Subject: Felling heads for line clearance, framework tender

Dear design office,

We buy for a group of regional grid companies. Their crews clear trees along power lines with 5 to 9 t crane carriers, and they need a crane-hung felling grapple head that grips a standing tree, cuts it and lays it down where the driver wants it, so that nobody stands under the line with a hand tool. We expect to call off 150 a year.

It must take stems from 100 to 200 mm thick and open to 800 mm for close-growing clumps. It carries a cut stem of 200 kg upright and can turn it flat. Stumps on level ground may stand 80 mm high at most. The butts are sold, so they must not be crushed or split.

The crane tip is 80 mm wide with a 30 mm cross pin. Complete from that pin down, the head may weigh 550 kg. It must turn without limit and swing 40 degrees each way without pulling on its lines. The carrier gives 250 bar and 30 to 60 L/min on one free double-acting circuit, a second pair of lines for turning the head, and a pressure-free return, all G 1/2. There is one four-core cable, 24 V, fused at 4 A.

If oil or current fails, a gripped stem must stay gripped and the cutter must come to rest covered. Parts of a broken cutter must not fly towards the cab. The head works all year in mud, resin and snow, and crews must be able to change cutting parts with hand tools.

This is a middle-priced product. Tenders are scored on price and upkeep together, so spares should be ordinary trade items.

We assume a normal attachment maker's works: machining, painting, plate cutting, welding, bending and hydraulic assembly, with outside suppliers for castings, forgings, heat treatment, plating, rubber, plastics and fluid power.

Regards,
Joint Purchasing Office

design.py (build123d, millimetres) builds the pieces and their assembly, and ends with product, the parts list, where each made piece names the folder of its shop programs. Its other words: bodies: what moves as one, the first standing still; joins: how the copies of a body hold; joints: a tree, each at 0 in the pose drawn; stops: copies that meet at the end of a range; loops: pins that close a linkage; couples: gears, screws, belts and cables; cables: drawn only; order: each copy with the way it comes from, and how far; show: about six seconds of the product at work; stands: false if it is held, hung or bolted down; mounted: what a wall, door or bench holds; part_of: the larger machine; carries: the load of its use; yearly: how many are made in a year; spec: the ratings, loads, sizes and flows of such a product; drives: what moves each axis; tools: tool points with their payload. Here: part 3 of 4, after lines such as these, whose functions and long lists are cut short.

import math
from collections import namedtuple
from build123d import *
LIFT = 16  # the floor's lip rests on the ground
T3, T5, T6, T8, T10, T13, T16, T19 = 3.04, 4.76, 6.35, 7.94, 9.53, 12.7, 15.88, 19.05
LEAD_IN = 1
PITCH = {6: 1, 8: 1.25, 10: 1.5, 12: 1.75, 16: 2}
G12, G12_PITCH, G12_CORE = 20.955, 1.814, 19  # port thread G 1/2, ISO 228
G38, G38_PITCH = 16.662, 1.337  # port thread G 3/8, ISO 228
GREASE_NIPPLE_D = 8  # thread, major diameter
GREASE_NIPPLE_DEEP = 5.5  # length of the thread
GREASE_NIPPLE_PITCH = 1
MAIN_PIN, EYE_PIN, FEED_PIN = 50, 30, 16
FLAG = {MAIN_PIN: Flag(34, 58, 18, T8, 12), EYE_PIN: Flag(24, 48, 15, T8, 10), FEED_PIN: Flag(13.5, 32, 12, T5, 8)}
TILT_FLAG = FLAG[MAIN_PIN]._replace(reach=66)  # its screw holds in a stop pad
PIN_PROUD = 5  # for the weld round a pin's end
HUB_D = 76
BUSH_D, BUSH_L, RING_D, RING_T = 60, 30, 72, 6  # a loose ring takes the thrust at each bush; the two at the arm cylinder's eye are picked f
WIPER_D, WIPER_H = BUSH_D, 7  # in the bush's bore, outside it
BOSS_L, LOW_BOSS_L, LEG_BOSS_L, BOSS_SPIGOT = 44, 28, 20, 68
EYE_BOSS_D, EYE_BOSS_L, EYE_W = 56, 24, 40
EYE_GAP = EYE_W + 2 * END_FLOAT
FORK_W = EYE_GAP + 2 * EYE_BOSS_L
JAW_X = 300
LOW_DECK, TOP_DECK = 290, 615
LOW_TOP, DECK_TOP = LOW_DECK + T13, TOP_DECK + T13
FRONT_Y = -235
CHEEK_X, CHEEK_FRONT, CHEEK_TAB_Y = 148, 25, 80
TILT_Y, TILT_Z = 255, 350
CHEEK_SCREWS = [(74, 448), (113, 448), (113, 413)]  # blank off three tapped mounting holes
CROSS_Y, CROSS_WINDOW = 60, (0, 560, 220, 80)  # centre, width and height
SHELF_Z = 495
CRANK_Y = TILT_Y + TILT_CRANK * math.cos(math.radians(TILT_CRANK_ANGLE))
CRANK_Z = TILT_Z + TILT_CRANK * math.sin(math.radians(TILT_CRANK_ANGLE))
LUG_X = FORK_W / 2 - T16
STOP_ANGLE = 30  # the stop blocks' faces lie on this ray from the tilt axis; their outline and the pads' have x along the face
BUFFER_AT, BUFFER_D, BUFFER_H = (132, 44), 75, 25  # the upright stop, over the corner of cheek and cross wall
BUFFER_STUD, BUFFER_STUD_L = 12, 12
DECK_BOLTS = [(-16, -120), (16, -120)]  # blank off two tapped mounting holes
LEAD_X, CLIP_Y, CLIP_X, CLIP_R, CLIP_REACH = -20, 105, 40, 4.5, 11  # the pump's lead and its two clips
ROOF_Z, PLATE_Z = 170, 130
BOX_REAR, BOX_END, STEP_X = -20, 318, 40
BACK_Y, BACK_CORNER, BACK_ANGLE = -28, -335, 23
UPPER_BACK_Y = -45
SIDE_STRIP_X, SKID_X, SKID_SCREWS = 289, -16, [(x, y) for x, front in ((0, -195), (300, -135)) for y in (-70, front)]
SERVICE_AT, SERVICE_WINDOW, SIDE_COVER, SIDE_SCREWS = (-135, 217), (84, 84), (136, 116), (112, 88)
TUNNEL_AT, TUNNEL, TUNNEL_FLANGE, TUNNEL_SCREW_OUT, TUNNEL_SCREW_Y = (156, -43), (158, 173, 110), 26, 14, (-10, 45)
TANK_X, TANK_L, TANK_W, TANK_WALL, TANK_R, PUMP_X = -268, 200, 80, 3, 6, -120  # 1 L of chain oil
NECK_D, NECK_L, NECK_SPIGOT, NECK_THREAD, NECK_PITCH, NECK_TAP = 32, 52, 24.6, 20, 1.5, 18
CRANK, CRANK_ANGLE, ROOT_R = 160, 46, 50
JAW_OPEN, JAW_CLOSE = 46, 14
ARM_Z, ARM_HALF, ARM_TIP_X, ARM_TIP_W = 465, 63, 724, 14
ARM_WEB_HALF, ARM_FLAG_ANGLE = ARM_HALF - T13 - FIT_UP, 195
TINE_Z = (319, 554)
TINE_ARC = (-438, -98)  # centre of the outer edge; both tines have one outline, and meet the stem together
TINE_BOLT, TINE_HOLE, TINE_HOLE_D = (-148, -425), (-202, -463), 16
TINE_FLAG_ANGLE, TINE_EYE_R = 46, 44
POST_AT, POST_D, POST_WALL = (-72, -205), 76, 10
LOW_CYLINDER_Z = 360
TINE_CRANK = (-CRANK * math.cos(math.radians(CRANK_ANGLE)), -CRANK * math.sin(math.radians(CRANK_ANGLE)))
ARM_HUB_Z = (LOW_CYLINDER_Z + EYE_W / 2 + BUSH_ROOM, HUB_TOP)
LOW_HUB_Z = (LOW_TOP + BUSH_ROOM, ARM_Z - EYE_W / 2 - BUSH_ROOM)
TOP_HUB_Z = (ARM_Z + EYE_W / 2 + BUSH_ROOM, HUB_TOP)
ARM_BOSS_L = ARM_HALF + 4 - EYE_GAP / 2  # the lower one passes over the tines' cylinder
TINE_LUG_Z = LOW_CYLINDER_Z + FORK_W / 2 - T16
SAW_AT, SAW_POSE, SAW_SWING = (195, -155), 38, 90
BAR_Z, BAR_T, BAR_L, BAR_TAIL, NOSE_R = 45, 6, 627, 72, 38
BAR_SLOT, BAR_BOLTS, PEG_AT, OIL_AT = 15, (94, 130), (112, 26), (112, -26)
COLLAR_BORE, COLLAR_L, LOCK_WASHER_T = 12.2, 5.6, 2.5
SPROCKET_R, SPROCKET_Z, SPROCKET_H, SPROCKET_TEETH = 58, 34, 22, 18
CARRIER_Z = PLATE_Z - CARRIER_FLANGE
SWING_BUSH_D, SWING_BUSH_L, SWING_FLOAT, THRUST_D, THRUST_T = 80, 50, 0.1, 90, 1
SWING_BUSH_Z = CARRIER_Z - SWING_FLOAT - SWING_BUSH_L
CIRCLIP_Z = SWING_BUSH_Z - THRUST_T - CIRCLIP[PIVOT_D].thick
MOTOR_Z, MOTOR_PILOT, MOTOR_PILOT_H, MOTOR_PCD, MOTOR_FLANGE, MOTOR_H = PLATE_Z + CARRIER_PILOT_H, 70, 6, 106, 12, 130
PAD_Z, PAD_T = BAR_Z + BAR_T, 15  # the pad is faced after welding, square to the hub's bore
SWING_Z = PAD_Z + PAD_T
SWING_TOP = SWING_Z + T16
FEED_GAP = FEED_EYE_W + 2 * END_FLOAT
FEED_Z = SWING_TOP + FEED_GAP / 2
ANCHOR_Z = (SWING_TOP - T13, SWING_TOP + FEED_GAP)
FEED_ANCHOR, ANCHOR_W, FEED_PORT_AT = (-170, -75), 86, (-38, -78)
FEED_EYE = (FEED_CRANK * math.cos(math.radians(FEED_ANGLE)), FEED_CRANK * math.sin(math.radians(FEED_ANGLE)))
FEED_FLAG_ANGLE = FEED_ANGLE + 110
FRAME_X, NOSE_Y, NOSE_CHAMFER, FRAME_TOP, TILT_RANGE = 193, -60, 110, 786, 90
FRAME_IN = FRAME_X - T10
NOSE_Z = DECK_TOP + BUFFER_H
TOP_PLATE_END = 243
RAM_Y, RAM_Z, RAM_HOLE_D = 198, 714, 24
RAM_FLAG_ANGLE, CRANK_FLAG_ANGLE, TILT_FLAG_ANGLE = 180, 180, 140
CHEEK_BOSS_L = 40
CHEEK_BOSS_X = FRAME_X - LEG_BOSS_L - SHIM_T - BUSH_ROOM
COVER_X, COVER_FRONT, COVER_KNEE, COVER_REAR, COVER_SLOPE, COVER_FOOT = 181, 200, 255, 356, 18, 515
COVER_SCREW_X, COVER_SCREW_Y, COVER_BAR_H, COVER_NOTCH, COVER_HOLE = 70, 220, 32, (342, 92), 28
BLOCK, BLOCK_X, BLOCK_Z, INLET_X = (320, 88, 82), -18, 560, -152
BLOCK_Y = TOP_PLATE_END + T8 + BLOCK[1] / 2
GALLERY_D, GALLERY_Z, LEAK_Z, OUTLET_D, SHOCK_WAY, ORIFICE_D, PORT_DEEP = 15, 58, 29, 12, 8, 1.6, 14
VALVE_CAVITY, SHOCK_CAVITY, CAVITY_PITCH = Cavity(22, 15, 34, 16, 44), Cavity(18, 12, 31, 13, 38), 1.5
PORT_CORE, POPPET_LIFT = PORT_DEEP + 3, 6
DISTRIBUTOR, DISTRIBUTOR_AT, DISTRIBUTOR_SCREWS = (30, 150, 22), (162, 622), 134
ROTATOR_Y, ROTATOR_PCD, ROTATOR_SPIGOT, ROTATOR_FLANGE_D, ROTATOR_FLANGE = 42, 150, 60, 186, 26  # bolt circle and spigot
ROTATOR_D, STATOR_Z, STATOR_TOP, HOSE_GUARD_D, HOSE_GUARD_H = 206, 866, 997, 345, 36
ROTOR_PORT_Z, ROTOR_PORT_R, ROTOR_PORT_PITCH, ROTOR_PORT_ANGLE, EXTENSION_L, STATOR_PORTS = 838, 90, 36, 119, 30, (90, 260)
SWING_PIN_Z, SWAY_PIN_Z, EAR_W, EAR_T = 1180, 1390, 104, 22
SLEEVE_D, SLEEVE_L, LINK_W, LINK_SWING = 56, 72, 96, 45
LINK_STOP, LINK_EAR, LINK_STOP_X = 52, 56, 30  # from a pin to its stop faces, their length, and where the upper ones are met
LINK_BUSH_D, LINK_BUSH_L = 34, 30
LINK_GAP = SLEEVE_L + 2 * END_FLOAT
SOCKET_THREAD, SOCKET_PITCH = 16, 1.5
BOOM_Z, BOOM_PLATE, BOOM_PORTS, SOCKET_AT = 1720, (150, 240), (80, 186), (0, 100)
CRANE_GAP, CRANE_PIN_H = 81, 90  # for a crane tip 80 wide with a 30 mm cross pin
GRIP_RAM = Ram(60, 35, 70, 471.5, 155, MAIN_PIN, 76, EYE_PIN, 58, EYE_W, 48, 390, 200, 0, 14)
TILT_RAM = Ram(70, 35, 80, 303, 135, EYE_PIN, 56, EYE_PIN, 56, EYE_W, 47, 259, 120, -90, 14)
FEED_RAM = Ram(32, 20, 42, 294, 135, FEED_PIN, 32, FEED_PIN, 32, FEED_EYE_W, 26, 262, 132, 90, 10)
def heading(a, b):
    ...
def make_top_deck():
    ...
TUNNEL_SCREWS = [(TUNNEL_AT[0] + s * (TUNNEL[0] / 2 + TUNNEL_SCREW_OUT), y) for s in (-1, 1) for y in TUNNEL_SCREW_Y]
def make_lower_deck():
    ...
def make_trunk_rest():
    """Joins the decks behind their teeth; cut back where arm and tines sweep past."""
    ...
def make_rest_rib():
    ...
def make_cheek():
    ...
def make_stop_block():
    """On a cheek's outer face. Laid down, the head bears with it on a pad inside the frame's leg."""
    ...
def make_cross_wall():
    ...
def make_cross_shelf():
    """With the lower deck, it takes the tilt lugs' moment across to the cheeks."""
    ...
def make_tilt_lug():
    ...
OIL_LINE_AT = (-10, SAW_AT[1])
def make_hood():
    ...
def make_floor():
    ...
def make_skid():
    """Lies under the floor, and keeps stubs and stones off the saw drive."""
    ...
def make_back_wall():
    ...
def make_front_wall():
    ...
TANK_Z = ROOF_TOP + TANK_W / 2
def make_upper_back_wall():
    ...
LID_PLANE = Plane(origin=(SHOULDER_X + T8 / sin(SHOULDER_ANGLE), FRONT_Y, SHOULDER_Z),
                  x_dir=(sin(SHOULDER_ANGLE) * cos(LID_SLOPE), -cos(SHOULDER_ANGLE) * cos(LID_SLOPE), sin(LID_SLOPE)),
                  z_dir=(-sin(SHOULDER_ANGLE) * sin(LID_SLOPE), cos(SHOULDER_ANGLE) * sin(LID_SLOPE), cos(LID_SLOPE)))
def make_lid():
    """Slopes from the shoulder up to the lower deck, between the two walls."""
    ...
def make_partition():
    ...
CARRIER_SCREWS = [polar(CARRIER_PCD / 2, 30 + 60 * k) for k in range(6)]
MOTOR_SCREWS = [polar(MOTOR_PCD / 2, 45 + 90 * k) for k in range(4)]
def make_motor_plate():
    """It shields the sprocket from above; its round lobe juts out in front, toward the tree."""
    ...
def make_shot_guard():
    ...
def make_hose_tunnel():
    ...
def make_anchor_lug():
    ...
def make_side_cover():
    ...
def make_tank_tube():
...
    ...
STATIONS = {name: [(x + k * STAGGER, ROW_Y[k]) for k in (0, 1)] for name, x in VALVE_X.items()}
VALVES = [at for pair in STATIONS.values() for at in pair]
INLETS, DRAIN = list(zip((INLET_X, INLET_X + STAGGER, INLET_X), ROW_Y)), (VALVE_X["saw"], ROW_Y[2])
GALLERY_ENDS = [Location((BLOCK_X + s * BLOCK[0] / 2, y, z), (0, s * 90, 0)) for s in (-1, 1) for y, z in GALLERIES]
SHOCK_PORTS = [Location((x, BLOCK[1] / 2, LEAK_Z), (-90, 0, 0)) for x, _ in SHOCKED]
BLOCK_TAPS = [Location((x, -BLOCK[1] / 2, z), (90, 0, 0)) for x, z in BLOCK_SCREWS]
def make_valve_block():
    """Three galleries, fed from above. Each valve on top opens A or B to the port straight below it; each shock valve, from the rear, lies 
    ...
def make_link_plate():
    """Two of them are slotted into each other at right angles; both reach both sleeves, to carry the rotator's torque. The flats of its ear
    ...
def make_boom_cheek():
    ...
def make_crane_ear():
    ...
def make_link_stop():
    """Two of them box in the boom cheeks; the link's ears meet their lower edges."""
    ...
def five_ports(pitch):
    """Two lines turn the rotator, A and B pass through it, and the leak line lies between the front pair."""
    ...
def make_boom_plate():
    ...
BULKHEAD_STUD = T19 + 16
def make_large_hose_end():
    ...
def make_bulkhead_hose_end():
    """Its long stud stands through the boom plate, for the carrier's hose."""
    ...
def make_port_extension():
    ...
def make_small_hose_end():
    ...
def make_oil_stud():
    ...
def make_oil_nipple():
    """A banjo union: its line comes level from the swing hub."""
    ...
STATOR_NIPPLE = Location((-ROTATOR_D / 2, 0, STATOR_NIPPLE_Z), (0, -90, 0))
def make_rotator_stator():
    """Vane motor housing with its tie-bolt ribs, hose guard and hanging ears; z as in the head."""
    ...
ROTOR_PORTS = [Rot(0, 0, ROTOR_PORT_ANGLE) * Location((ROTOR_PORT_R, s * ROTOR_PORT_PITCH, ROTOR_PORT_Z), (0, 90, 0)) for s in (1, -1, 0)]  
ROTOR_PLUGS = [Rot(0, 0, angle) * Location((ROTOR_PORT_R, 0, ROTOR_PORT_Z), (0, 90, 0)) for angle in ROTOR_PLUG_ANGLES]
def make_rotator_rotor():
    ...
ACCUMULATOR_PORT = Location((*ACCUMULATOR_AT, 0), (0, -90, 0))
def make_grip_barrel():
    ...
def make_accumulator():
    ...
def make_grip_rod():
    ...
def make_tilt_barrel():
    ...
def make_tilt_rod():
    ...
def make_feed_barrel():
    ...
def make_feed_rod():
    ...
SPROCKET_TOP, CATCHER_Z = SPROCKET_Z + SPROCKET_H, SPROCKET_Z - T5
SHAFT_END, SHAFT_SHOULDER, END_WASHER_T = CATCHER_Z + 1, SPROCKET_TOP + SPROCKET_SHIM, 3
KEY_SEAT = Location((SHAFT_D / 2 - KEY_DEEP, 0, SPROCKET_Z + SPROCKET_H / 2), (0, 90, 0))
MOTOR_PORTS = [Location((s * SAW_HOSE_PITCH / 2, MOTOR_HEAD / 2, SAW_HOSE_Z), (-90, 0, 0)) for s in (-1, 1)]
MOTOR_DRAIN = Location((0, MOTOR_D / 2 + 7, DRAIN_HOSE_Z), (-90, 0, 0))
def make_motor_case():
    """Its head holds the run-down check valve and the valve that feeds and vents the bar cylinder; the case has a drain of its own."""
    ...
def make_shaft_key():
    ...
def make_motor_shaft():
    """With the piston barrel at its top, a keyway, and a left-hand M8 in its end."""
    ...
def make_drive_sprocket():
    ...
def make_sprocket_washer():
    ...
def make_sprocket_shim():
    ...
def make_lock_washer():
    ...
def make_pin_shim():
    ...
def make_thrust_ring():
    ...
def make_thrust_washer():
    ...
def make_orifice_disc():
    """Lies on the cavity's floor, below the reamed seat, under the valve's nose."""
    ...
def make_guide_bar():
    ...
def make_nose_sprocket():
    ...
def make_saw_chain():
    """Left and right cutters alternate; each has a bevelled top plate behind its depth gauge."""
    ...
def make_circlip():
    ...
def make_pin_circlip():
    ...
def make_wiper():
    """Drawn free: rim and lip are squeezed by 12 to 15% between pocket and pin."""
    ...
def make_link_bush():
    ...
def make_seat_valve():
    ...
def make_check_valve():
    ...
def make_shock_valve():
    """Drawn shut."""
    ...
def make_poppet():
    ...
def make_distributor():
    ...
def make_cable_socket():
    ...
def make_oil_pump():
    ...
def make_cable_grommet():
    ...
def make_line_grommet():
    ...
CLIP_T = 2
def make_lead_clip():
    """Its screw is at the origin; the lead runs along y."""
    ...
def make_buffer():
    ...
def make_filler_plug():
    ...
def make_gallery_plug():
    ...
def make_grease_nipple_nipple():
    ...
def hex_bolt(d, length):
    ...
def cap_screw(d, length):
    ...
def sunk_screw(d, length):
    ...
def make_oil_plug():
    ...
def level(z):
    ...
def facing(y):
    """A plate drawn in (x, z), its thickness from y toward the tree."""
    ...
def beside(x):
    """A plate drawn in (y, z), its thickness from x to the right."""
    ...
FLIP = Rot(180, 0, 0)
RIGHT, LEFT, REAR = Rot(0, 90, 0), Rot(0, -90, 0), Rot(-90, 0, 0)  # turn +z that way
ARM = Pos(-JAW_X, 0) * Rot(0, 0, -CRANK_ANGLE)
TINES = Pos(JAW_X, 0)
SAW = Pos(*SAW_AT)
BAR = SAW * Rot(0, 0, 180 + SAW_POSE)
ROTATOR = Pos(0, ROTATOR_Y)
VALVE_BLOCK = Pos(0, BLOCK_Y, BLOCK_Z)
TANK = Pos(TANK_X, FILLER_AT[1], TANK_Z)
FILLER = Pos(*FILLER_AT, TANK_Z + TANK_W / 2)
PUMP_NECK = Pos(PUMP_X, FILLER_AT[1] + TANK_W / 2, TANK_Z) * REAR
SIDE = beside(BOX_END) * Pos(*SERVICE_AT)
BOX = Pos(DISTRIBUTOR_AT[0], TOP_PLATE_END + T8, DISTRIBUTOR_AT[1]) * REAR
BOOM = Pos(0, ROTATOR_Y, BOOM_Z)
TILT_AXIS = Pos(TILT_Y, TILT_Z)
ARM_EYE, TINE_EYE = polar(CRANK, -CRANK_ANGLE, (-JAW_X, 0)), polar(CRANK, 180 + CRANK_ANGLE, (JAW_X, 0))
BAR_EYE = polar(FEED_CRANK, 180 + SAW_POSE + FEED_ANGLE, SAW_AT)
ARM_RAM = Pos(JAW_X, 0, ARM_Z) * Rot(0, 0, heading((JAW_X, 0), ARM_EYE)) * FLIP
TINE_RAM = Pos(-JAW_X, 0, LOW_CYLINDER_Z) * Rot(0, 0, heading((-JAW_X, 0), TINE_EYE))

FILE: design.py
TILTING_RAM = beside(0) * Pos(RAM_Y, RAM_Z) * Rot(0, 0, heading((RAM_Y, RAM_Z), (CRANK_Y, CRANK_Z)))
BAR_RAM = Pos(*FEED_ANCHOR, FEED_Z) * Rot(0, 0, heading(FEED_ANCHOR, BAR_EYE))
GRIP_OUT = math.dist((JAW_X, 0), ARM_EYE) - GRIP_RAM.closed
TILT_OUT = math.dist((RAM_Y, RAM_Z), (CRANK_Y, CRANK_Z)) - TILT_RAM.closed
FEED_OUT = math.dist(FEED_ANCHOR, BAR_EYE) - FEED_RAM.closed

# The underside of each pin's flag; z points out of its bore and x along its flag
MAIN_PINS = [Pos(-JAW_X, 0, DECK_TOP), Pos(JAW_X, 0, DECK_TOP) * Rot(0, 0, 180)]
TILT_PIN = beside(FRAME_X) * TILT_AXIS * Rot(0, 0, TILT_FLAG_ANGLE)
ARM_PIN = ARM * Pos(CRANK, 0, ARM_Z + ARM_HALF + T13) * Rot(0, 0, ARM_FLAG_ANGLE)
EYE_PINS = [TINES * Pos(*TINE_CRANK, TINE_LUG_Z + T16) * Rot(0, 0, TINE_FLAG_ANGLE),
            beside(FORK_W / 2) * Pos(CRANK_Y, CRANK_Z) * Rot(0, 0, CRANK_FLAG_ANGLE),
            beside(FORK_W / 2) * Pos(RAM_Y, RAM_Z) * Rot(0, 0, RAM_FLAG_ANGLE)]
LINK_PINS = [Pos(LINK_GAP / 2 + EAR_T, ROTATOR_Y, SWING_PIN_Z) * RIGHT, Pos(0, ROTATOR_Y + LINK_GAP / 2 + T19, SWAY_PIN_Z) * REAR * Rot(0, 0, -90),
             BOOM * Pos(CRANE_GAP / 2 + T19, 0, T19 + CRANE_PIN_H) * RIGHT]
FEED_PINS = [Pos(*FEED_ANCHOR, ANCHOR_Z[0]) * Rot(0, 0, 180) * FLIP, BAR * Pos(*FEED_EYE, SWING_Z) * Rot(0, 0, FEED_FLAG_ANGLE) * FLIP]
EYE_FLAGS = [*EYE_PINS, ARM_PIN, *LINK_PINS]
SLEEVES = [Pos(0, ROTATOR_Y, SWING_PIN_Z) * RIGHT, Pos(0, ROTATOR_Y, SWAY_PIN_Z) * REAR]

# Each bush's seat mouth; z points out of the seat
BUSHES = [*(Pos(x, 0, z) * turn for x, span in ((-JAW_X, ARM_HUB_Z), (JAW_X, LOW_HUB_Z), (JAW_X, TOP_HUB_Z)) for z, turn in zip(span, (FLIP, Rot()))),
          Pos(-CHEEK_BOSS_X, TILT_Y, TILT_Z) * LEFT, Pos(CHEEK_BOSS_X, TILT_Y, TILT_Z) * RIGHT]
HUBS = [Pos(-JAW_X, 0, ARM_HUB_Z[0]) * Rot(0, 0, 110), Pos(JAW_X, 0, LOW_HUB_Z[0]) * Rot(0, 0, 50), Pos(JAW_X, 0, TOP_HUB_Z[0]) * Rot(0, 0, 50)]
NIPPLES = [*(hub * Pos(HUB_D / 2, 0, (span[1] - span[0]) / 2) * RIGHT for hub, span in zip(HUBS, (ARM_HUB_Z, LOW_HUB_Z, TOP_HUB_Z))),
           TILT_PIN * level(-PINS["Tilt pin"].length) * FLIP, *(pin * level(T8 + PIN_PROUD) for pin in (TILT_PIN, *EYE_PINS)), ROTATOR * STATOR_NIPPLE]
LEGS = [Pos(-FRAME_X, TILT_Y, TILT_Z) * LEFT, Pos(FRAME_X, TILT_Y, TILT_Z) * RIGHT]
SHIMS = [*(BUSHES[k] * level(RING_T) for k in (1, 5, 6, 7)), LEGS[0]]
CHEEK_FACES = [Pos(s * (CHEEK_X + T13), *at) * turn for s, turn in ((-1, LEFT), (1, RIGHT)) for at in CHEEK_SCREWS]
OIL_STUDS = [SAW * CARRIER_OIL * Rot(0, 0, 90), BAR * HUB_OIL * Rot(0, 0, 90)]
BUFFER_PADS = [level(NOSE_Z + T16) * Rot(0, 180, 0), level(NOSE_Z)]
COVER_SCREWS = [*(Pos(s * COVER_SCREW_X, COVER_SCREW_Y, FRAME_TOP + T3) for s in (-1, 1)), *(Pos(s * COVER_SCREW_X, COVER_REAR, COVER_FOOT + COVER_BAR_H / 2) * REAR for s in (-1, 1))]
CABLE_HOLE = Pos(DISTRIBUTOR_AT[0], COVER_KNEE, FRAME_TOP + T3) * Rot(-COVER_SLOPE, 0, 0) * Pos(0, COVER_HOLE)
LINE_HOLES = [Pos(*OIL_LINE_AT, ROOF_Z) * FLIP, Pos(OIL_LINE_AT[0], UPPER_BACK_Y, TANK_Z) * REAR]
OUTLETS = {name: [VALVE_BLOCK * Pos(*at) * FLIP for at in pair] for name, pair in {**STATIONS, "drain": [DRAIN]}.items()}
CAVITIES = {name: [VALVE_BLOCK * Pos(*at, BLOCK[2]) for at in pair] for name, pair in STATIONS.items()}
SEAT_VALVES = [CAVITIES["tines"][0], *CAVITIES["tilt"], CAVITIES["saw"][0], CAVITIES["arm"][0]]
OPENING_VALVES, CHECK_VALVE = [CAVITIES["tines"][1], CAVITIES["arm"][1]], CAVITIES["saw"][1]
BLOCK_INLETS = [VALVE_BLOCK * Pos(*at, BLOCK[2]) for at in INLETS]
LARGE_ENDS = [*BLOCK_INLETS, *OUTLETS["saw"], *(SAW * port for port in MOTOR_PORTS), *(ROTATOR * port * level(EXTENSION_L) for port in ROTOR_PORTS)]
SMALL_ENDS = [*OUTLETS["tines"], *OUTLETS["tilt"], *OUTLETS["arm"], *OUTLETS["drain"], SAW * MOTOR_DRAIN]
TENSION_SCREW = BAR * level(PAD_Z) * TENSION_MOUTH
CLIPS = [facing(COVER_REAR - T3 - T10) * Pos(CLIP_X, COVER_FOOT + COVER_BAR_H / 2 + CLIP_DROP) * Rot(0, 0, -90), Pos(LEAD_X + CLIP_REACH, CLIP_Y, LOW_DECK) * FLIP]


def screw_of(pin, flag):
    return pin * Pos(flag.reach, 0, flag.thick)


if __name__ == "__main__":
    cheek, tilt_lug, anchor_lug, tank_end, tank_neck = make_cheek(), make_tilt_lug(), make_anchor_lug(), make_tank_end(), make_tank_neck()
    top_boss, lower_boss, leg_boss, cheek_boss, eye_boss, arm_boss = make_top_boss(), make_lower_boss(), make_leg_boss(), make_cheek_boss(), make_eye_boss(), make_arm_boss()
    ram_lug, buffer_pad, link_plate, link_sleeve, boom_cheek = make_ram_lug(), make_buffer_pad(), make_link_plate(), make_link_sleeve(), make_boom_cheek()
    stop_block, stop_pad, link_stop, crane_ear = make_stop_block(), make_stop_pad(), make_link_stop(), make_crane_ear()
    main_pin, eye_pin, link_pin, feed_pin, pin_shim, thrust_ring = make_main_pin(), make_eye_pin(), make_link_pin(), make_feed_pin(), make_pin_shim(), make_thrust_ring()
    main_flag, eye_flag, feed_flag, bush, wiper, link_bush = make_main_flag(), make_eye_flag(), make_feed_flag(), make_bush(), make_wiper(), make_link_bush()
    grip_barrel, grip_rod, accumulator, shock_valve, orifice_disc = make_grip_barrel(), make_grip_rod(), make_accumulator(), make_shock_valve(), make_orifice_disc()
    valve, large_end, small_end, gallery_plug, nipple, buffer = make_seat_valve(), make_large_hose_end(), make_small_hose_end(), make_gallery_plug(), make_grease_nipple_nipple(), make_buffer()
    poppet, extension, line_grommet, bulkhead_end, oil_stud = make_poppet(), make_port_extension(), make_line_grommet(), make_bulkhead_hose_end(), make_oil_stud()

    collar, lock_washer, lead_clip, m6x10, m12x12 = make_bar_collar(), make_lock_washer(), make_lead_clip(), cap_screw(6, 10), hex_bolt(12, 12)
    m12x20, m12x35, m10x20, m8x16, m8x12 = hex_bolt(12, 20), hex_bolt(12, 35), hex_bolt(10, 20), hex_bolt(8, 16), hex_bolt(8, 12)
    m16x40, m8x25, m8x20, m6x30, carrier_screw, skid_screw = hex_bolt(16, 40), cap_screw(8, 25), cap_screw(8, 20), cap_screw(6, 30), sunk_screw(10, 25), sunk_screw(8, 16)
    assembly = Compound(children=[
        BOOM * make_boom_plate(),  # Boom plate-1
        *[facing(y) * Pos(0, SWAY_PIN_Z) * boom_cheek for y in (ROTATOR_Y - LINK_GAP / 2, ROTATOR_Y + LINK_GAP / 2 + T19)],  # Boom cheek
        *[beside(x) * Pos(ROTATOR_Y, SWAY_PIN_Z) * link_stop for x in (-LINK_STOP_X - T19, LINK_STOP_X)],  # Link stop
        *[BOOM * beside(x) * Pos(0, T19 + CRANE_PIN_H) * Rot(0, 0, 180) * crane_ear for x in (-CRANE_GAP / 2 - T19, CRANE_GAP / 2)],  # Crane ear
        BOOM * Pos(*SOCKET_AT) * FLIP * make_cable_socket(),  # Cable socket-1
        *[BOOM * Pos(*at) * FLIP * bulkhead_end for at in five_ports(BOOM_PORTS)],  # Bulkhead hose end
        beside(-T19 / 2) * Pos(ROTATOR_Y, SWING_PIN_Z) * link_plate,  # Link plate-1
        facing(ROTATOR_Y + T19 / 2) * Pos(0, SWAY_PIN_Z) * Rot(0, 0, 180) * link_plate,  # Link plate-2
        *[place * level(-SLEEVE_L / 2) * link_sleeve for place in SLEEVES],  # Link sleeve
        *[place * level(z) * link_bush for place in SLEEVES for z in (LEAD_IN - SLEEVE_L / 2, SLEEVE_L / 2 - LEAD_IN - LINK_BUSH_L)],  # Link bush
        ROTATOR * make_rotator_stator(),  # Rotator stator-1
        ROTATOR * make_rotator_rotor(),  # Rotator rotor-1
        *[ROTATOR * port * extension for port in ROTOR_PORTS],  # Port extension
        *[ROTATOR * Pos(*at, TOP_PLATE_Z) * FLIP * m16x40 for at in ROTATOR_SCREWS],  # Rotator screw
        facing(NOSE_Y + T10) * make_shell(),  # Shell-1
        level(TOP_PLATE_Z) * make_top_plate(),  # Top plate-1
        facing(TOP_PLATE_END + T8) * make_bulkhead(),  # Bulkhead-1
        *[beside(x) * ram_lug for x in (-FORK_W / 2, LUG_X)],  # Ram lug
        *[place * buffer_pad for place in BUFFER_PADS],  # Buffer pad
        *[leg * level(-LEG_BOSS_L) * leg_boss for leg in LEGS],  # Leg boss
        *[beside(x) * TILT_AXIS * Rot(0, 0, STOP_ANGLE + TILT_RANGE) * stop_pad for x in (-FRAME_IN, FRAME_IN - T19)],  # Stop pad
        facing(COVER_REAR - T3) * Pos(0, COVER_FOOT + COVER_BAR_H / 2) * make_cover_bar(),  # Cover bar-1
        level(FRAME_TOP) * Rot(0, 0, 90) * make_rear_cover(),  # Rear cover-1
        VALVE_BLOCK * make_valve_block(),  # Valve block-1
        *[VALVE_BLOCK * tap * level(T8) * m8x20 for tap in BLOCK_TAPS],  # Block screw
        *[place * valve for place in SEAT_VALVES],  # Seat valve
        *[place * poppet for place in SEAT_VALVES],  # Poppet
        *[place * valve for place in OPENING_VALVES],  # Opening valve
        *[place * poppet for place in OPENING_VALVES],  # Opening poppet
        CHECK_VALVE * make_check_valve(),  # Check valve-1
        CHECK_VALVE * poppet,  # Check poppet-1
        *[place * level(-VALVE_CAVITY.floor) * orifice_disc for place in CAVITIES["tilt"]],  # Orifice disc
        *[VALVE_BLOCK * port * shock_valve for port in SHOCK_PORTS],  # Shock valve
        *[place * gallery_plug for place in (*(VALVE_BLOCK * end for end in GALLERY_ENDS), *(ROTATOR * plug for plug in ROTOR_PLUGS))],  # Gallery plug
        *[place * large_end for place in LARGE_ENDS],  # Large hose end
        *[place * small_end for place in SMALL_ENDS],  # Small hose end
        BOX * make_distributor(),  # Distributor-1
        *[BOX * Pos(0, s * DISTRIBUTOR_SCREWS / 2, DISTRIBUTOR[2]) * m6x30 for s in (-1, 1)],  # Distributor screw
        CABLE_HOLE * make_cable_grommet(),  # Cable grommet-1
        *[place * line_grommet for place in LINE_HOLES],  # Line grommet
        *[place * lead_clip for place in CLIPS],  # Lead clip
        *[place * level(CLIP_T) * m6x10 for place in CLIPS],  # Clip screw
        level(TOP_DECK) * make_top_deck(),  # Top deck-1
        level(LOW_DECK) * make_lower_deck(),  # Lower deck-1
        facing(FRONT_Y + T13) * make_trunk_rest(),  # Trunk rest-1
        beside(-T13 / 2) * make_rest_rib(),  # Rest rib-1
        *[beside(x) * cheek for x in (-CHEEK_X - T13, CHEEK_X)],  # Cheek
        *[beside(x) * TILT_AXIS * Rot(0, 0, STOP_ANGLE) * stop_block for x in (-CHEEK_X - T13 - T19, CHEEK_X + T13)],  # Stop block
        *[place * m8x12 for place in CHEEK_FACES],  # Cheek screw
        facing(CROSS_Y + T10) * make_cross_wall(),  # Cross wall-1
        level(SHELF_Z) * make_cross_shelf(),  # Cross shelf-1
        *[beside(x) * tilt_lug for x in (-FORK_W / 2, LUG_X)],  # Tilt lug
        *[place * level(-CHEEK_BOSS_L) * cheek_boss for place in BUSHES[6:]],  # Cheek boss
        *[Pos(s * JAW_X, 0, LOW_TOP - LOW_BOSS_L) * lower_boss for s in (-1, 1)],  # Lower boss
        *[Pos(s * JAW_X, 0, DECK_TOP - BOSS_L) * top_boss for s in (-1, 1)],  # Top boss
        *[Pos(s * BUFFER_AT[0], BUFFER_AT[1], DECK_TOP) * buffer for s in (-1, 1)],  # Buffer
        level(ROOF_Z) * make_hood(),  # Hood-1
        Rot(0, 0, -90) * make_floor(),  # Floor-1
        facing(BACK_Y) * make_back_wall(),  # Back wall-1
        facing(FRONT_Y + T8) * make_front_wall(),  # Front wall-1
        facing(UPPER_BACK_Y) * make_upper_back_wall(),  # Upper back wall-1
        Location(LID_PLANE) * make_lid(),  # Lid-1
        beside(STEP_X) * make_partition(),  # Partition-1
        level(PLATE_Z) * make_motor_plate(),  # Motor plate-1
        Location(Plane((BOX_END, BACK_Y, T8), x_dir=(0, -1, 0), z_dir=(-1, 0, 0))) * make_shot_guard(),  # Shot guard-1
        level(-T8) * make_skid(),  # Skid-1
        *[Pos(*at, -T8) * FLIP * skid_screw for at in SKID_SCREWS],  # Skid screw
        Pos(*TUNNEL_AT, LOW_DECK - TUNNEL[2]) * make_hose_tunnel(),  # Hose tunnel-1
        *[Pos(*FEED_ANCHOR, z) * anchor_lug for z in ANCHOR_Z],  # Anchor lug
        SIDE * make_side_cover(),  # Side cover-1
        *[place * m8x12 for place in (*COVER_SCREWS, *(SIDE * at * level(T3) for at in GridLocations(*SIDE_SCREWS, 2, 2)), *(Pos(*at, LOW_DECK - T3) * FLIP for at in TUNNEL_SCREWS))],  # Cover screw
        TANK * make_tank_tube(),  # Tank tube-1
        *[TANK * beside(x) * tank_end for x in (-T3, TANK_L)],  # Tank end
        *[place * tank_neck for place in (FILLER, PUMP_NECK)],  # Tank neck
        FILLER * level(NECK_L) * make_filler_plug(),  # Filler plug-1
        PUMP_NECK * level(NECK_L) * make_oil_pump(),  # Oil pump-1
        HUBS[0] * make_arm_hub(),  # Arm hub-1
        ARM * level(ARM_Z + ARM_HALF - T13) * make_upper_flange(),  # Upper flange-1
        ARM * level(ARM_Z - ARM_HALF) * make_lower_flange(),  # Lower flange-1
        ARM * level(ARM_Z) * make_arm_web(),  # Arm web-1
        ARM * Pos(CRANK, 0, ARM_Z + ARM_HALF) * make_flag_pad(),  # Flag pad-1
        *[ARM * Pos(CRANK, 0, z) * arm_boss for z in (ARM_Z - EYE_GAP / 2 - ARM_BOSS_L, ARM_Z + EYE_GAP / 2)],  # Arm boss
        Pos(-JAW_X, 0, LOW_TOP) * make_spacer(),  # Spacer-1
        HUBS[1] * make_lower_tine_hub(),  # Lower tine hub-1
        HUBS[2] * make_upper_tine_hub(),  # Upper tine hub-1
        TINES * level(TINE_Z[0]) * make_lower_tine(),  # Lower tine-1
        TINES * level(TINE_Z[1]) * make_upper_tine(),  # Upper tine-1
        TINES * Pos(*TINE_ARC, TINE_Z[0] + T16) * make_tine_web(),  # Tine web-1
        TINES * Pos(*POST_AT, TINE_Z[0] + T16) * make_tine_post(),  # Tine post-1
        TINES * level(TINE_LUG_Z) * make_tine_lug(),  # Tine lug-1
        *[pin * level(z) * eye_boss for pin in EYE_PINS for z in (-FORK_W, -EYE_BOSS_L)],  # Eye boss
        *[place * level(-WIPER_H) * bush for place in BUSHES],  # Bush
        *[place * level(-WIPER_H) * wiper for place in BUSHES],  # Wiper
        *[place * thrust_ring for place in BUSHES],  # Thrust ring
        *[place * pin_shim for place in SHIMS],  # Pin shim
        *[place * nipple for place in NIPPLES],  # Grease nipple
        *[pin * main_pin for pin in MAIN_PINS],  # Main pin
        TILT_PIN * make_tilt_pin(),  # Tilt pin-1
        TILT_PIN * level(-TILT_GROOVE) * FLIP * make_pin_circlip(),  # Pin circlip-1
        *[pin * eye_pin for pin in EYE_PINS],  # Eye pin
        ARM_PIN * make_arm_pin(),  # Arm pin-1
        *[pin * link_pin for pin in LINK_PINS],  # Link pin
        *[pin * feed_pin for pin in FEED_PINS],  # Feed pin
        *[pin * main_flag for pin in MAIN_PINS],  # Main flag
        TILT_PIN * make_tilt_flag(),  # Tilt flag-1
        *[pin * eye_flag for pin in EYE_FLAGS],  # Eye flag
        *[pin * feed_flag for pin in FEED_PINS],  # Feed flag
        *[screw_of(pin, FLAG[MAIN_PIN]) * m12x20 for pin in MAIN_PINS],  # Main flag screw
        screw_of(TILT_PIN, TILT_FLAG) * m12x35,  # Tilt flag screw-1
        *[screw_of(pin, FLAG[EYE_PIN]) * m10x20 for pin in EYE_FLAGS],  # Eye flag screw
        *[screw_of(pin, FLAG[FEED_PIN]) * m8x16 for pin in FEED_PINS],  # Feed flag screw
        *[place * m12x12 for place in (*(Pos(*at, DECK_TOP) for at in DECK_BOLTS), TINES * Pos(*TINE_BOLT, TINE_Z[1] + T16))],  # Attachment bolt
        *[ram * grip_barrel for ram in (ARM_RAM, TINE_RAM)],  # Grip barrel
        *[ram * Pos(GRIP_OUT, 0) * grip_rod for ram in (ARM_RAM, TINE_RAM)],  # Grip rod
        *[ram * ACCUMULATOR_PORT * accumulator for ram in (ARM_RAM, TINE_RAM)],  # Accumulator
        TILTING_RAM * make_tilt_barrel(),  # Tilt barrel-1
        TILTING_RAM * Pos(TILT_OUT, 0) * make_tilt_rod(),  # Tilt rod-1
        BAR_RAM * make_feed_barrel(),  # Feed barrel-1
        BAR_RAM * Pos(FEED_OUT, 0) * make_feed_rod(),  # Feed rod-1
        SAW * make_saw_carrier(),  # Saw carrier-1
        *[SAW * Pos(*at, CARRIER_Z) * FLIP * carrier_screw for at in CARRIER_SCREWS],  # Carrier screw
        SAW * OIL_RISER * make_oil_plug(),  # Oil plug-1
        *[place * oil_stud for place in OIL_STUDS],  # Oil stud
        SAW * make_motor_case(),  # Motor case-1
        SAW * make_motor_shaft(),  # Motor shaft-1
        *[SAW * Pos(*at, MOTOR_Z + MOTOR_FLANGE) * m8x25 for at in MOTOR_SCREWS],  # Motor screw
        SAW * level(SWING_BUSH_Z - THRUST_T) * make_thrust_washer(),  # Thrust washer-1
        SAW * level(CIRCLIP_Z) * make_circlip(),  # Circlip-1
        SAW * level(SPROCKET_TOP) * make_sprocket_shim(),  # Sprocket shim-1
        SAW * KEY_SEAT * make_shaft_key(),  # Shaft key-1
        SAW * level(SPROCKET_Z) * make_drive_sprocket(),  # Drive sprocket-1
        SAW * level(CATCHER_Z) * make_chain_catcher(),  # Chain catcher-1
        SAW * level(CATCHER_Z - END_WASHER_T) * make_sprocket_washer(),  # Sprocket washer-1
        SAW * level(CATCHER_Z - END_WASHER_T) * FLIP * m8x16,  # Sprocket screw-1
        BAR * make_swing_bush(),  # Swing bush-1
        BAR * make_swing_hub(),  # Swing hub-1
        BAR * level(SWING_Z) * make_swing_arm(),  # Swing arm-1
        BAR * level(FEED_Z + FEED_GAP / 2) * make_feed_lug(),  # Feed lug-1
        BAR * level(PAD_Z) * make_bar_pad(),  # Bar pad-1
        BAR * Pos(*PEG_AT, PAD_Z) * make_tension_peg(),  # Tension peg-1
        TENSION_SCREW * cap_screw(8, 50),  # Tension screw-1
        BAR * Pos(*OIL_AT, SWING_TOP) * make_oil_nipple(),  # Oil nipple-1
        BAR * level(BAR_Z) * make_guide_bar(),  # Guide bar-1
        BAR * Pos(BAR_L, 0, BAR_Z + BAR_T / 2) * make_nose_sprocket(),  # Nose sprocket-1
        BAR * level(BAR_Z + BAR_T / 2) * make_saw_chain(),  # Saw chain-1
        BAR * level(BAR_Z - T10) * make_bar_clamp(),  # Bar clamp-1
        *[BAR * Pos(x, 0, BAR_Z) * collar for x in BAR_BOLTS],  # Bar collar
        *[BAR * Pos(x, 0, BAR_Z - T10) * FLIP * lock_washer for x in BAR_BOLTS],  # Lock washer
        *[BAR * Pos(x, 0, BAR_Z - T10 - LOCK_WASHER_T) * FLIP * m12x35 for x in BAR_BOLTS],  # Bar bolt
    ]).move(level(LIFT))


# ---------------------------------------------------------------- product
ORANGE, DARK = "#ff6a0d paint", "#1c2436 paint"
S355, S690, S235, PIN_STEEL = "structural steel S355", "structural steel S690", "mild steel S235", "alloy steel 42CrMo4"


def thread(male, d, pitch, start, end):
    return {"male": male, "d": d, "pitch": pitch, "from": list(start), "to": list(end)}


def stud(d, pitch, deep):
    return [thread(True, d, pitch, (0, 0, 0), (0, 0, -deep))]


def tapped(place, d, pitch, deep):
    return thread(False, d, pitch, place.position, (place * level(-deep)).position)


def oil_port(place):
    return tapped(place, G12, G12_PITCH, PORT_DEEP + 2)


def made(names, material, finish):
    return {name: {"folder": name.lower().replace(" ", "_"), "material": material, "finish": finish} for name in names}


def bought(name, grams, finish="zinc steel", material="steel", **more):
    return {"bought": name, "material": material, "finish": finish, "grams": grams, **more}


def ram_name(ram, kind="double acting"):
    return f"hydraulic cylinder {ram.bore}/{ram.rod} x {ram.stroke}, {kind}, eyes with self-lubricating bushes, 300 bar"


FEED_NAME = ram_name(FEED_RAM, "single acting, pulls against its 0.15 L nitrogen bottle at 10 bar")
ROTATOR_NAME = "hydraulic rotator with vane motor, 55 kN, endless, 1.7 kN m at 250 bar, flange, three oil passages and 4-way slip ring 5 A"
MOTOR_NAME = "hydraulic axial piston saw motor 10 cc, 350 bar, 8000 rpm, with case drain port, and valve head with run-down check and 3-way feed valve"
BAR_NAME = "harvester guide bar 60 cm, .404 pitch, 2.0 gauge, with nose sprocket"
VALVE_NAME = "solenoid cartridge seat valve 2/2 with NBR seals, sprung shut, blocks both ways, M22 x 1.5, 75 L/min, 350 bar, 24 V 18 W"
OPENING_NAME = "solenoid cartridge seat valve 2/2 with NBR seals, sprung shut, opens from its nose at 5 bar, M22 x 1.5, 75 L/min, 350 bar, 24 V 18 W"
CHECK_NAME = "cartridge check valve with NBR seals, sprung shut, opens from its nose at 1 bar, M22 x 1.5, 75 L/min, 350 bar"
VALVE_STUD = stud(VALVE_CAVITY.thread, CAVITY_PITCH, VALVE_CAVITY.deep - 1)
HARD_STEEL = "hardened alloy steel"

pieces = {
    **made(["Top deck", "Lower deck", "Trunk rest", "Rest rib", "Cheek", "Cross wall", "Cross shelf", "Tilt lug", "Stop block", "Cheek boss", "Top boss", "Lower boss", "Eye boss", "Spacer",
            "Hood", "Floor", "Back wall", "Front wall", "Upper back wall", "Lid", "Partition", "Motor plate", "Shot guard", "Skid", "Anchor lug", "Tank neck",
            "Shell", "Top plate", "Bulkhead", "Ram lug", "Buffer pad", "Stop pad", "Leg boss", "Cover bar",
            "Arm hub", "Upper flange", "Lower flange", "Arm web", "Flag pad", "Arm boss",
            "Lower tine hub", "Upper tine hub", "Tine web", "Tine post", "Tine lug"], S355, ORANGE),
    **made(["Lower tine", "Upper tine"], S690, ORANGE),
    **made(["Rear cover", "Side cover", "Hose tunnel", "Tank tube", "Tank end"], S235, ORANGE),
    **made(["Boom plate", "Boom cheek", "Crane ear", "Link stop", "Link plate", "Link sleeve", "Swing hub", "Swing arm", "Feed lug", "Bar pad"], S355, DARK),
    **made(["Main flag", "Tilt flag", "Eye flag", "Feed flag", "Bar clamp", "Chain catcher"], S355, "zinc steel"),
    **made(PINS, PIN_STEEL, "zinc steel"),
    **made(["Saw carrier"], "steel C45", "blackened steel"),
    **made(["Tension peg", "Bar collar", "Valve block"], "steel C45", "zinc steel"),
    **made(["Swing bush"], "phosphor bronze", "bronze"),
    "Rotator stator": bought(ROTATOR_NAME, 42000, "#27324d paint", threads=[thread(False, 10, PITCH[10], *((LINK_GAP / 2 + EAR_T - deep, 0, SWING_PIN_Z - FLAG[EYE_PIN].reach) for deep in (0, 18))),
                                                                             tapped(STATOR_NIPPLE, GREASE_NIPPLE_D, GREASE_NIPPLE_PITCH, NIPPLE_TAP)]),
    "Rotator rotor": bought(ROTATOR_NAME, 20000, DARK, threads=[*(thread(False, 16, PITCH[16], (*at, FRAME_TOP), (*at, FRAME_TOP + ROTATOR_FLANGE - 1)) for at in ROTATOR_SCREWS),
                                                                *map(oil_port, ROTOR_PORTS), *(tapped(plug, G38, G38_PITCH, PORT_DEEP - 2) for plug in ROTOR_PLUGS)]),
    "Grip barrel": bought(ram_name(GRIP_RAM), 7200, DARK, threads=[oil_port(ACCUMULATOR_PORT)]),
    "Grip rod": bought(ram_name(GRIP_RAM), 4000, "chrome"),
    "Accumulator": bought("hydraulic diaphragm accumulator 0.075 L, 330 bar, precharged to 100 bar, stud G 1/2", 800, DARK, threads=stud(G12, G12_PITCH, PORT_DEEP - 2)),
    "Tilt barrel": bought(ram_name(TILT_RAM), 5400, DARK),
    "Tilt rod": bought(ram_name(TILT_RAM), 3000, "chrome"),
    "Feed barrel": bought(FEED_NAME, 2100, DARK),
    "Feed rod": bought(FEED_NAME, 750, "chrome"),
    "Motor case": bought(MOTOR_NAME, 5200, DARK, threads=[*map(oil_port, (*MOTOR_PORTS, MOTOR_DRAIN))]),
    "Motor shaft": bought(MOTOR_NAME, 1600, "ground steel", threads=[thread(False, 8, PITCH[8], (0, 0, SHAFT_END), (0, 0, SHAFT_END + 20))]),
    "Drive sprocket": bought("saw chain rim sprocket .404, 18 teeth, bore 20 with keyway", 650, "blackened steel", HARD_STEEL),
    "Shaft key": bought("parallel key DIN 6885 A 6 x 6 x 16", 4, "steel"),
    "Sprocket washer": bought("shaft end washer 8.4 x 30 x 3", 15),
    "Guide bar": bought(BAR_NAME, 2200, "#58b7e8 paint", HARD_STEEL),
    "Nose sprocket": bought(BAR_NAME, 45, "steel", HARD_STEEL),
    "Saw chain": bought("harvester saw chain .404, 2.0 gauge, 76 drive links", 600, "steel", HARD_STEEL),
    "Sprocket shim": bought("shim ring DIN 988 20 x 28 x 1", 2.4, "steel"),
    "Thrust washer": bought("shim ring DIN 988 70 x 90 x 1", 20, "steel"),
    "Pin shim": bought("pin shim 51 x 72 x 2", 32),
    "Thrust ring": bought("pin shim 51 x 72 x 6", 96),
    "Bush": bought("plain bronze bush 50 x 60 x 30", 228, "bronze", "phosphor bronze"),
    "Circlip": bought("shaft circlip DIN 471 70 x 2.5, groove 67 x 2.65", 22, "blackened spring steel", "spring steel"),
    "Pin circlip": bought("shaft circlip DIN 471 50 x 2, groove 47 x 2.15", 10, "blackened spring steel", "spring steel"),
    "Link bush": bought("wrapped composite bush 30 x 34 x 30", 45, "tin-plated steel", "mild steel strip with sintered bronze and PTFE lining"),
    "Wiper": bought("pin wiper seal 50 x 60 x 7, with a steel press-in ring", 10, "black rubber", "polyurethane rubber"),
    "Buffer": bought("rubber bump stop 75 x 25, 70 Shore A, stud M12", 225, "black rubber", "rubber NR", threads=stud(BUFFER_STUD, PITCH[BUFFER_STUD], BUFFER_STUD_L)),
    "Seat valve": bought(VALVE_NAME, 368, "black plastic", threads=VALVE_STUD),
    "Poppet": bought(VALVE_NAME, 12, "ground steel", HARD_STEEL),
    "Opening valve": bought(OPENING_NAME, 368, "black plastic", threads=VALVE_STUD),
    "Opening poppet": bought(OPENING_NAME, 12, "ground steel", HARD_STEEL),
    "Check valve": bought(CHECK_NAME, 110, threads=VALVE_STUD),
    "Check poppet": bought(CHECK_NAME, 12, "ground steel", HARD_STEEL),
    "Shock valve": bought("cartridge shock and anti-cavitation valve with NBR seals, direct acting, adjustable 100 to 300 bar, M18 x 1.5, 40 L/min", 65,
                          threads=stud(SHOCK_CAVITY.thread, CAVITY_PITCH, SHOCK_CAVITY.deep - 1)),
    "Orifice disc": bought("orifice disc for a 16 mm cartridge seat, hole 1.6", 3, "steel"),
    "Distributor": bought("potted distributor box, M12, four cores in and six outlets with steering and suppressor diodes, 24 V 4 A, IP67", 150, "black plastic", "PA6"),
    "Cable socket": bought("circular connector M12 A, 4 pins, panel, M16 x 1.5, 250 V, 4 A", 45, "nickel", "brass", threads=stud(SOCKET_THREAD, SOCKET_PITCH, T19)),
    "Oil pump": bought("chain oil metering pump with suction tube, M20 x 1.5, 24 V 6 W", 400, "aluminium", "aluminium", threads=stud(NECK_THREAD, NECK_PITCH, 14)),
    "Oil nipple": bought("banjo union M8, for 6 mm oil line", 42, "brass", "brass", threads=stud(8, PITCH[8], 8)),
    "Oil stud": bought("straight union M8 x 1, for 6 mm oil line", 14, "brass", "brass", threads=stud(GREASE_NIPPLE_D, GREASE_NIPPLE_PITCH, GREASE_NIPPLE_DEEP + 1)),
    "Large hose end": bought("hydraulic hose end DN12 with stud G 1/2, for compact hose ISO 11237 R19, 280 bar", 190, threads=stud(G12, G12_PITCH, PORT_DEEP - 2)),
    "Bulkhead hose end": bought("hydraulic bulkhead hose end DN12 with long stud G 1/2 and 60 degree cone, for compact hose ISO 11237 R19, 280 bar", 230, threads=stud(G12, G12_PITCH, BULKHEAD_STUD)),
    "Port extension": bought("hydraulic port extension G 1/2 male and female, 30 long, 400 bar", 110, threads=[*stud(G12, G12_PITCH, PORT_DEEP - 2), oil_port(level(EXTENSION_L))]),
    "Cable grommet": bought("slit cable bush, rubber, for a 16 mm hole in 3 mm sheet, bore 8", 3, "black rubber", "rubber EPDM"),
    "Line grommet": bought("slit cable bush, rubber, for a 16 mm hole in 8 mm plate, bore 6", 4, "black rubber", "rubber NBR"),

    "Sprocket screw": bought("hexagon screw M8 x 16, class 10.9, left-hand thread", 12, threads=stud(8, PITCH[8], 16)),
    "Lead clip": bought("rubber-lined P-clip for 5 mm cable, 12 wide, for M6", 6),
    "Lock washer": bought("wedge lock washer pair M12, 13 x 19.5 x 2.5", 3),
    "Small hose end": bought("hydraulic hose end DN6 with stud G 1/2, for compact hose ISO 11237 R19, 280 bar", 130, threads=stud(G12, G12_PITCH, PORT_DEEP - 2)),
    "Filler plug": bought("screw plug M20 x 1.5 with one-way breather, hexagon head 19", 67, threads=stud(NECK_THREAD, NECK_PITCH, 14)),
    "Gallery plug": bought("short screw plug G 3/8 with soft seal, hexagon socket 8, 400 bar", 22, threads=stud(G38, G38_PITCH, 9)),
    "Grease nipple": bought("grease nipple M8x1, DIN 71412 A, straight", 4.4, threads=stud(GREASE_NIPPLE_D, GREASE_NIPPLE_PITCH, GREASE_NIPPLE_DEEP)),
    # Screws go in with medium thread locker; the bar bolts have wedge lock washers, and the tension screw a nylon patch
    **{name: {"bought": size} for name, size in {
        "Rotator screw": "ISO4017 M16x40", "Block screw": "ISO4762 M8x20", "Distributor screw": "ISO4762 M6x30", "Motor screw": "ISO4762 M8x25",
        "Carrier screw": "ISO10642 M10x25", "Cover screw": "ISO4017 M8x12", "Main flag screw": "ISO4017 M12x20", "Tilt flag screw": "ISO4017 M12x35", "Eye flag screw": "ISO4017 M10x20",
        "Feed flag screw": "ISO4017 M8x16", "Attachment bolt": "ISO4017 M12x12", "Tension screw": "ISO4762 M8x50",
        "Bar bolt": "ISO4017 M12x35", "Clip screw": "ISO4762 M6x10", "Skid screw": "ISO10642 M8x16", "Cheek screw": "ISO4017 M8x12", "Oil plug": "ISO4026 M8x8"}.items()},
}


def at(x, y, z):
    return [x, y, z + LIFT]


def n(name, *numbers):
    return [f"{name}-{k}" for k in numbers]


def one(*names):
    return [f"{name}-1" for name in names]


def pinned(pin, flag, k):
    """A pin with its flag and the flag's screw."""
    return [pin, f"{flag} flag-{k}", f"{flag} flag screw-{k}"]


def bushed(*numbers):
    return n("Bush", *numbers) + n("Wiper", *numbers) + n("Thrust ring", *numbers)


def out_of(place):
    """The way that a place's z points."""
    return list(place.z_axis.direction)


X, Y, Z = [1, 0, 0], [0, 1, 0], [0, 0, 1]
UP, DOWN, FROM_LEFT, FROM_RIGHT, FROM_FRONT, FROM_REAR = Z, [0, 0, -1], [-1, 0, 0], X, [0, -1, 0], Y

# Each cartridge on top of the block with its poppet, from the left
CARTRIDGES = [("Seat valve-1", "Poppet-1"), ("Opening valve-1", "Opening poppet-1"), ("Seat valve-2", "Poppet-2"), ("Seat valve-3", "Poppet-3"),
              ("Seat valve-4", "Poppet-4"), ("Check valve-1", "Check poppet-1"), ("Seat valve-5", "Poppet-5"), ("Opening valve-2", "Opening poppet-2")]

bodies = {
    "boom": one("Boom plate", "Cable socket") + n("Boom cheek", 1, 2) + n("Link stop", 1, 2) + n("Crane ear", 1, 2) + n("Bulkhead hose end", *range(1, 6))
    + pinned("Link pin-2", "Eye", 6) + pinned("Link pin-3", "Eye", 7),
    "link": n("Link plate", 1, 2) + n("Link sleeve", 1, 2) + n("Link bush", 1, 2, 3, 4),
    "stator": one("Rotator stator") + n("Grease nipple", 9) + pinned("Link pin-1", "Eye", 5),
    "frame": one("Rotator rotor", "Shell", "Top plate", "Bulkhead", "Cover bar", "Rear cover", "Valve block", "Distributor", "Cable grommet", "Lead clip", "Clip screw", "Pin circlip")
    + n("Rotator screw", *range(1, 7)) + n("Ram lug", 1, 2) + n("Buffer pad", 1, 2) + n("Stop pad", 1, 2) + n("Leg boss", 1, 2) + n("Eye boss", 5, 6) + n("Block screw", 1, 2, 3, 4)
    + [valve for valve, _ in CARTRIDGES] + n("Shock valve", 1, 2, 3, 4) + n("Orifice disc", 1, 2) + n("Gallery plug", *range(1, 9))
    + n("Large hose end", 1, 2, 3, 4, 5, 8, 9, 10) + n("Port extension", 1, 2, 3) + n("Small hose end", *range(1, 8))
    + n("Distributor screw", 1, 2) + n("Cover screw", 1, 2, 3, 4) + n("Grease nipple", 4, 5, 8) + n("Pin shim", 5)
    + pinned("Tilt pin-1", "Tilt", 1) + pinned("Eye pin-3", "Eye", 3),
    "head": one("Top deck", "Lower deck", "Trunk rest", "Rest rib", "Cross wall", "Cross shelf", "Hood", "Floor", "Back wall", "Front wall", "Upper back wall", "Lid", "Partition",
                "Motor plate", "Shot guard", "Skid", "Hose tunnel", "Side cover", "Tank tube", "Filler plug", "Oil pump", "Spacer",
                "Saw carrier", "Motor case", "Circlip", "Thrust washer", "Oil plug", "Oil stud")
    + n("Cheek", 1, 2) + n("Tilt lug", 1, 2) + n("Cheek boss", 1, 2) + n("Lower boss", 1, 2) + n("Top boss", 1, 2) + n("Buffer", 1, 2) + n("Anchor lug", 1, 2) + n("Eye boss", 3, 4)
    + n("Stop block", 1, 2) + n("Cheek screw", *range(1, 7)) + n("Skid screw", 1, 2, 3, 4) + n("Pin shim", 1, 2, 3, 4)
    + n("Cover screw", *range(5, 13)) + n("Tank end", 1, 2) + n("Tank neck", 1, 2) + n("Line grommet", 1, 2) + bushed(7, 8) + n("Grease nipple", 7) + n("Attachment bolt", 1, 2)
    + n("Carrier screw", *range(1, 7)) + n("Motor screw", 1, 2, 3, 4) + n("Large hose end", 6, 7) + n("Small hose end", 8) + n("Lead clip", 2) + n("Clip screw", 2)
    + pinned("Main pin-1", "Main", 1) + pinned("Main pin-2", "Main", 2) + pinned("Eye pin-2", "Eye", 2) + pinned("Feed pin-1", "Feed", 1),
    "arm": one("Arm hub", "Upper flange", "Lower flange", "Arm web", "Flag pad", "Grease nipple") + n("Arm boss", 1, 2) + bushed(1, 2) + pinned("Arm pin-1", "Eye", 4),
    "tines": one("Lower tine hub", "Upper tine hub", "Lower tine", "Upper tine", "Tine web", "Tine post", "Tine lug") + n("Eye boss", 1, 2) + bushed(3, 4, 5, 6)
    + n("Grease nipple", 2, 3, 6) + n("Attachment bolt", 3) + pinned("Eye pin-1", "Eye", 1),
    "bar": one("Swing hub", "Swing bush", "Swing arm", "Feed lug", "Bar pad", "Tension peg", "Tension screw", "Oil nipple", "Guide bar", "Saw chain", "Bar clamp")
    + n("Bar collar", 1, 2) + n("Lock washer", 1, 2) + n("Bar bolt", 1, 2) + n("Oil stud", 2) + pinned("Feed pin-2", "Feed", 2),
    "sprocket": one("Motor shaft", "Shaft key", "Sprocket shim", "Drive sprocket", "Chain catcher", "Sprocket washer", "Sprocket screw"),
    "nose": one("Nose sprocket"),
    "arm barrel": ["Grip barrel-1", "Accumulator-1"], "arm rod": ["Grip rod-1"], "tine barrel": ["Grip barrel-2", "Accumulator-2"], "tine rod": ["Grip rod-2"],
    "tilt barrel": ["Tilt barrel-1"], "tilt rod": ["Tilt rod-1"], "feed barrel": ["Feed barrel-1"], "feed rod": ["Feed rod-1"],
    **{f"poppet {k}": [poppet] for k, (_, poppet) in enumerate(CARTRIDGES, 1)},
}

# Welds are MAG fillets, made in jigs before boring, tapping and painting; each flag is welded to its preheated pin before plating
WELDS = {
    "Back wall-1": one("Floor", "Hood", "Motor plate", "Shot guard") + n("Anchor lug", 1, 2),
    "Floor-1": one("Shot guard"),
    "Hood-1": one("Floor", "Upper back wall", "Front wall", "Tank tube"),
    "Motor plate-1": one("Shot guard", "Upper back wall", "Front wall", "Partition"),
    "Tank tube-1": n("Tank end", 1, 2) + n("Tank neck", 1, 2),
    "Upper back wall-1": one("Partition", "Front wall", "Lid"),
    "Front wall-1": one("Partition", "Lid"),
    "Lower deck-1": one("Front wall", "Upper back wall", "Trunk rest", "Rest rib", "Cross wall", "Spacer") + n("Cheek", 1, 2) + n("Lower boss", 1, 2) + n("Tilt lug", 1, 2),
    "Top deck-1": one("Trunk rest", "Rest rib", "Cross wall") + n("Cheek", 1, 2) + n("Top boss", 1, 2),
    "Trunk rest-1": one("Rest rib"),
    "Cross wall-1": n("Cheek", 1, 2) + n("Tilt lug", 1, 2),
    "Cross shelf-1": one("Cross wall") + n("Cheek", 1, 2) + n("Tilt lug", 1, 2),
    **{f"Cheek-{k}": n("Cheek boss", k) + n("Stop block", k) for k in (1, 2)},
    **{f"Tilt lug-{k}": n("Eye boss", k + 2) for k in (1, 2)},
    **{f"Ram lug-{k}": n("Eye boss", k + 4) for k in (1, 2)},
    "Shell-1": one("Top plate", "Bulkhead", "Cover bar") + n("Buffer pad", 1, 2) + n("Stop pad", 1, 2) + n("Leg boss", 1, 2),
    "Bulkhead-1": n("Ram lug", 1, 2),
    "Top plate-1": one("Bulkhead") + n("Ram lug", 1, 2),
    "Lower flange-1": one("Arm hub", "Arm web", "Arm boss"),
    "Upper flange-1": one("Arm hub", "Arm web", "Flag pad") + n("Arm boss", 2),
    "Lower tine-1": one("Lower tine hub", "Tine web", "Tine post", "Eye boss"),
    "Tine lug-1": one("Lower tine hub") + n("Eye boss", 2),
    "Upper tine-1": one("Upper tine hub", "Tine web", "Tine post"),
    "Swing arm-1": one("Swing hub", "Bar pad"),
    "Swing hub-1": one("Feed lug"),
    "Link plate-1": n("Link sleeve", 1, 2) + n("Link plate", 2),
    "Link plate-2": n("Link sleeve", 1, 2),
    "Boom plate-1": n("Boom cheek", 1, 2) + n("Link stop", 1, 2) + n("Crane ear", 1, 2),
    **{f"Boom cheek-{k}": n("Link stop", 1, 2) for k in (1, 2)},
}
FLAGGED = {"Main pin-1": "Main flag-1", "Main pin-2": "Main flag-2", "Tilt pin-1": "Tilt flag-1",
           "Eye pin-1": "Eye flag-1", "Eye pin-2": "Eye flag-2", "Eye pin-3": "Eye flag-3", "Arm pin-1": "Eye flag-4",
           "Link pin-1": "Eye flag-5", "Link pin-2": "Eye flag-6", "Link pin-3": "Eye flag-7", "Feed pin-1": "Feed flag-1", "Feed pin-2": "Feed flag-2"}
PIN_PLACES = dict(zip(FLAGGED, [*MAIN_PINS, TILT_PIN, *EYE_FLAGS, *FEED_PINS]))
BUSH_SEATS = 2 * one("Arm hub") + 2 * one("Lower tine hub") + 2 * one("Upper tine hub") + n("Cheek boss", 1, 2)
joins = [
    *([a, b, "weld"] for a, others in WELDS.items() for b in others),
    *([pin, flag, "weld"] for pin, flag in FLAGGED.items()),
    *([f"Bush-{k}", seat, "press"] for k, seat in enumerate(BUSH_SEATS, 1)),
    *([f"Wiper-{k}", seat, "press"] for k, seat in enumerate(BUSH_SEATS, 1)),
    *([f"Link bush-{k}", f"Link sleeve-{(k + 1) // 2}", "press"] for k in range(1, 5)),
    ["Swing bush-1", "Swing hub-1", "press"],
    *([a, b, "snap"] for a, b in (one("Circlip", "Saw carrier"), one("Pin circlip", "Tilt pin"), one("Cable grommet", "Rear cover"), one("Line grommet", "Hood"),
                                  ["Line grommet-2", "Upper back wall-1"])),
]


def hinge(name, on, moves, point, axis, span=None, **more):
    return {"name": name, "type": "hinge", "on": on, "moves": moves, "at": at(*point), "axis": axis, **({"range": span} if span else {}), **more}


def ram_joints(name, on, place, ram, out, axis):
    return [hinge(f"{name} anchor", on, f"{name} barrel", place.position, axis),
            {"name": f"{name} stroke", "type": "slide", "on": f"{name} barrel", "moves": f"{name} rod", "at": at(*(place * Pos(ram.front, 0)).position),
             "axis": list(place.x_axis.direction), "range": [-out, ram.stroke - out]}]


joints = [
    hinge("sway", "boom", "link", (0, ROTATOR_Y, SWAY_PIN_Z), Y, [-LINK_SWING, LINK_SWING], holds_by="load"),
    hinge("swing", "link", "stator", (0, ROTATOR_Y, SWING_PIN_Z), X, [-LINK_SWING, LINK_SWING], holds_by="load"),
    hinge("rotator", "stator", "frame", (0, ROTATOR_Y, STATOR_Z), Z),
    hinge("tilt", "frame", "head", (0, TILT_Y, TILT_Z), X, [0, TILT_RANGE]),
    hinge("arm", "head", "arm", (-JAW_X, 0, ARM_Z), Z, [-JAW_OPEN, JAW_CLOSE]),
    hinge("tines", "head", "tines", (JAW_X, 0, ARM_Z), Z, [-JAW_CLOSE, JAW_OPEN]),
    hinge("bar feed", "head", "bar", (*SAW_AT, FEED_Z), Z, [-SAW_POSE, SAW_SWING - SAW_POSE]),
    hinge("chain", "head", "sprocket", (*SAW_AT, MOTOR_Z), Z),
    hinge("nose", "bar", "nose", (BAR * Pos(BAR_L, 0, BAR_Z + BAR_T / 2)).position, Z),
    *ram_joints("arm", "head", ARM_RAM, GRIP_RAM, GRIP_OUT, Z),
    *ram_joints("tine", "head", TINE_RAM, GRIP_RAM, GRIP_OUT, Z),
    *ram_joints("tilt", "frame", TILTING_RAM, TILT_RAM, TILT_OUT, X),
    *ram_joints("feed", "head", BAR_RAM, FEED_RAM, FEED_OUT, Z),
    *({"name": f"valve {k}", "type": "slide", "on": "frame", "moves": f"poppet {k}", "at": at(x, BLOCK_Y + y, BLOCK_Z + GALLERY_Z), "axis": Z, "range": [0, POPPET_LIFT],
       "holds_by": [poppet, valve]} for k, ((x, y), (valve, poppet)) in enumerate(zip(VALVES, CARTRIDGES), 1)),
]
stops = [
    {"joint": "tilt", "at": TILT_RANGE, "between": ["Stop block-1", "Stop pad-1"]},
    *({"joint": "swing", "at": s * LINK_SWING, "between": ["Link plate-1", "Rotator stator-1"]} for s in (-1, 1)),
    *({"joint": "sway", "at": s * LINK_SWING, "between": ["Link plate-2", f"Link stop-{k}"]} for s, k in ((1, 1), (-1, 2))),
]
loops = [
    {"between": ["arm rod", "arm"], "at": at(*ARM_EYE, ARM_Z), "axis": Z},
    {"between": ["tine rod", "tines"], "at": at(*TINE_EYE, LOW_CYLINDER_Z), "axis": Z},
    {"between": ["tilt rod", "head"], "at": at(0, CRANK_Y, CRANK_Z), "axis": X},
    {"between": ["feed rod", "bar"], "at": at(*BAR_EYE, FEED_Z), "axis": Z},
]

# The bar feed is reduced to 50 and 60 bar to suit the saw motor's torque, and pulls against its gas.
# No joint has a brake: oil holds it, shut in by the seat valves or the carrier's spool, and gas holds the bar home
drives = [
    {"joint": "rotator", "by": one("Rotator stator", "Rotator rotor"), "rated": 1350, "peak": 1700, "speed": 120, "brake": True},
    {"joint": "tilt", "by": one("Tilt barrel", "Tilt rod"), "rated": 3300, "peak": 4150, "speed": 45, "brake": True},
    {"joint": "arm", "by": ["Grip barrel-1", "Grip rod-1"], "rated": 5100, "peak": 6400, "speed": 50, "brake": True},
    {"joint": "tines", "by": ["Grip barrel-2", "Grip rod-2"], "rated": 5100, "peak": 6400, "speed": 50, "brake": True},
    {"joint": "bar feed", "by": one("Feed barrel", "Feed rod"), "rated": 140, "peak": 180, "speed": 60, "brake": True},
    {"joint": "chain", "by": one("Motor case", "Motor shaft"), "rated": 29, "peak": 36, "speed": 34000},
]


def put(copies, way=None, travel=None, **more):
    step = {"put": [copies] if isinstance(copies, str) else copies, **more}
    return {**step, "from": way, "travel": travel} if way else step
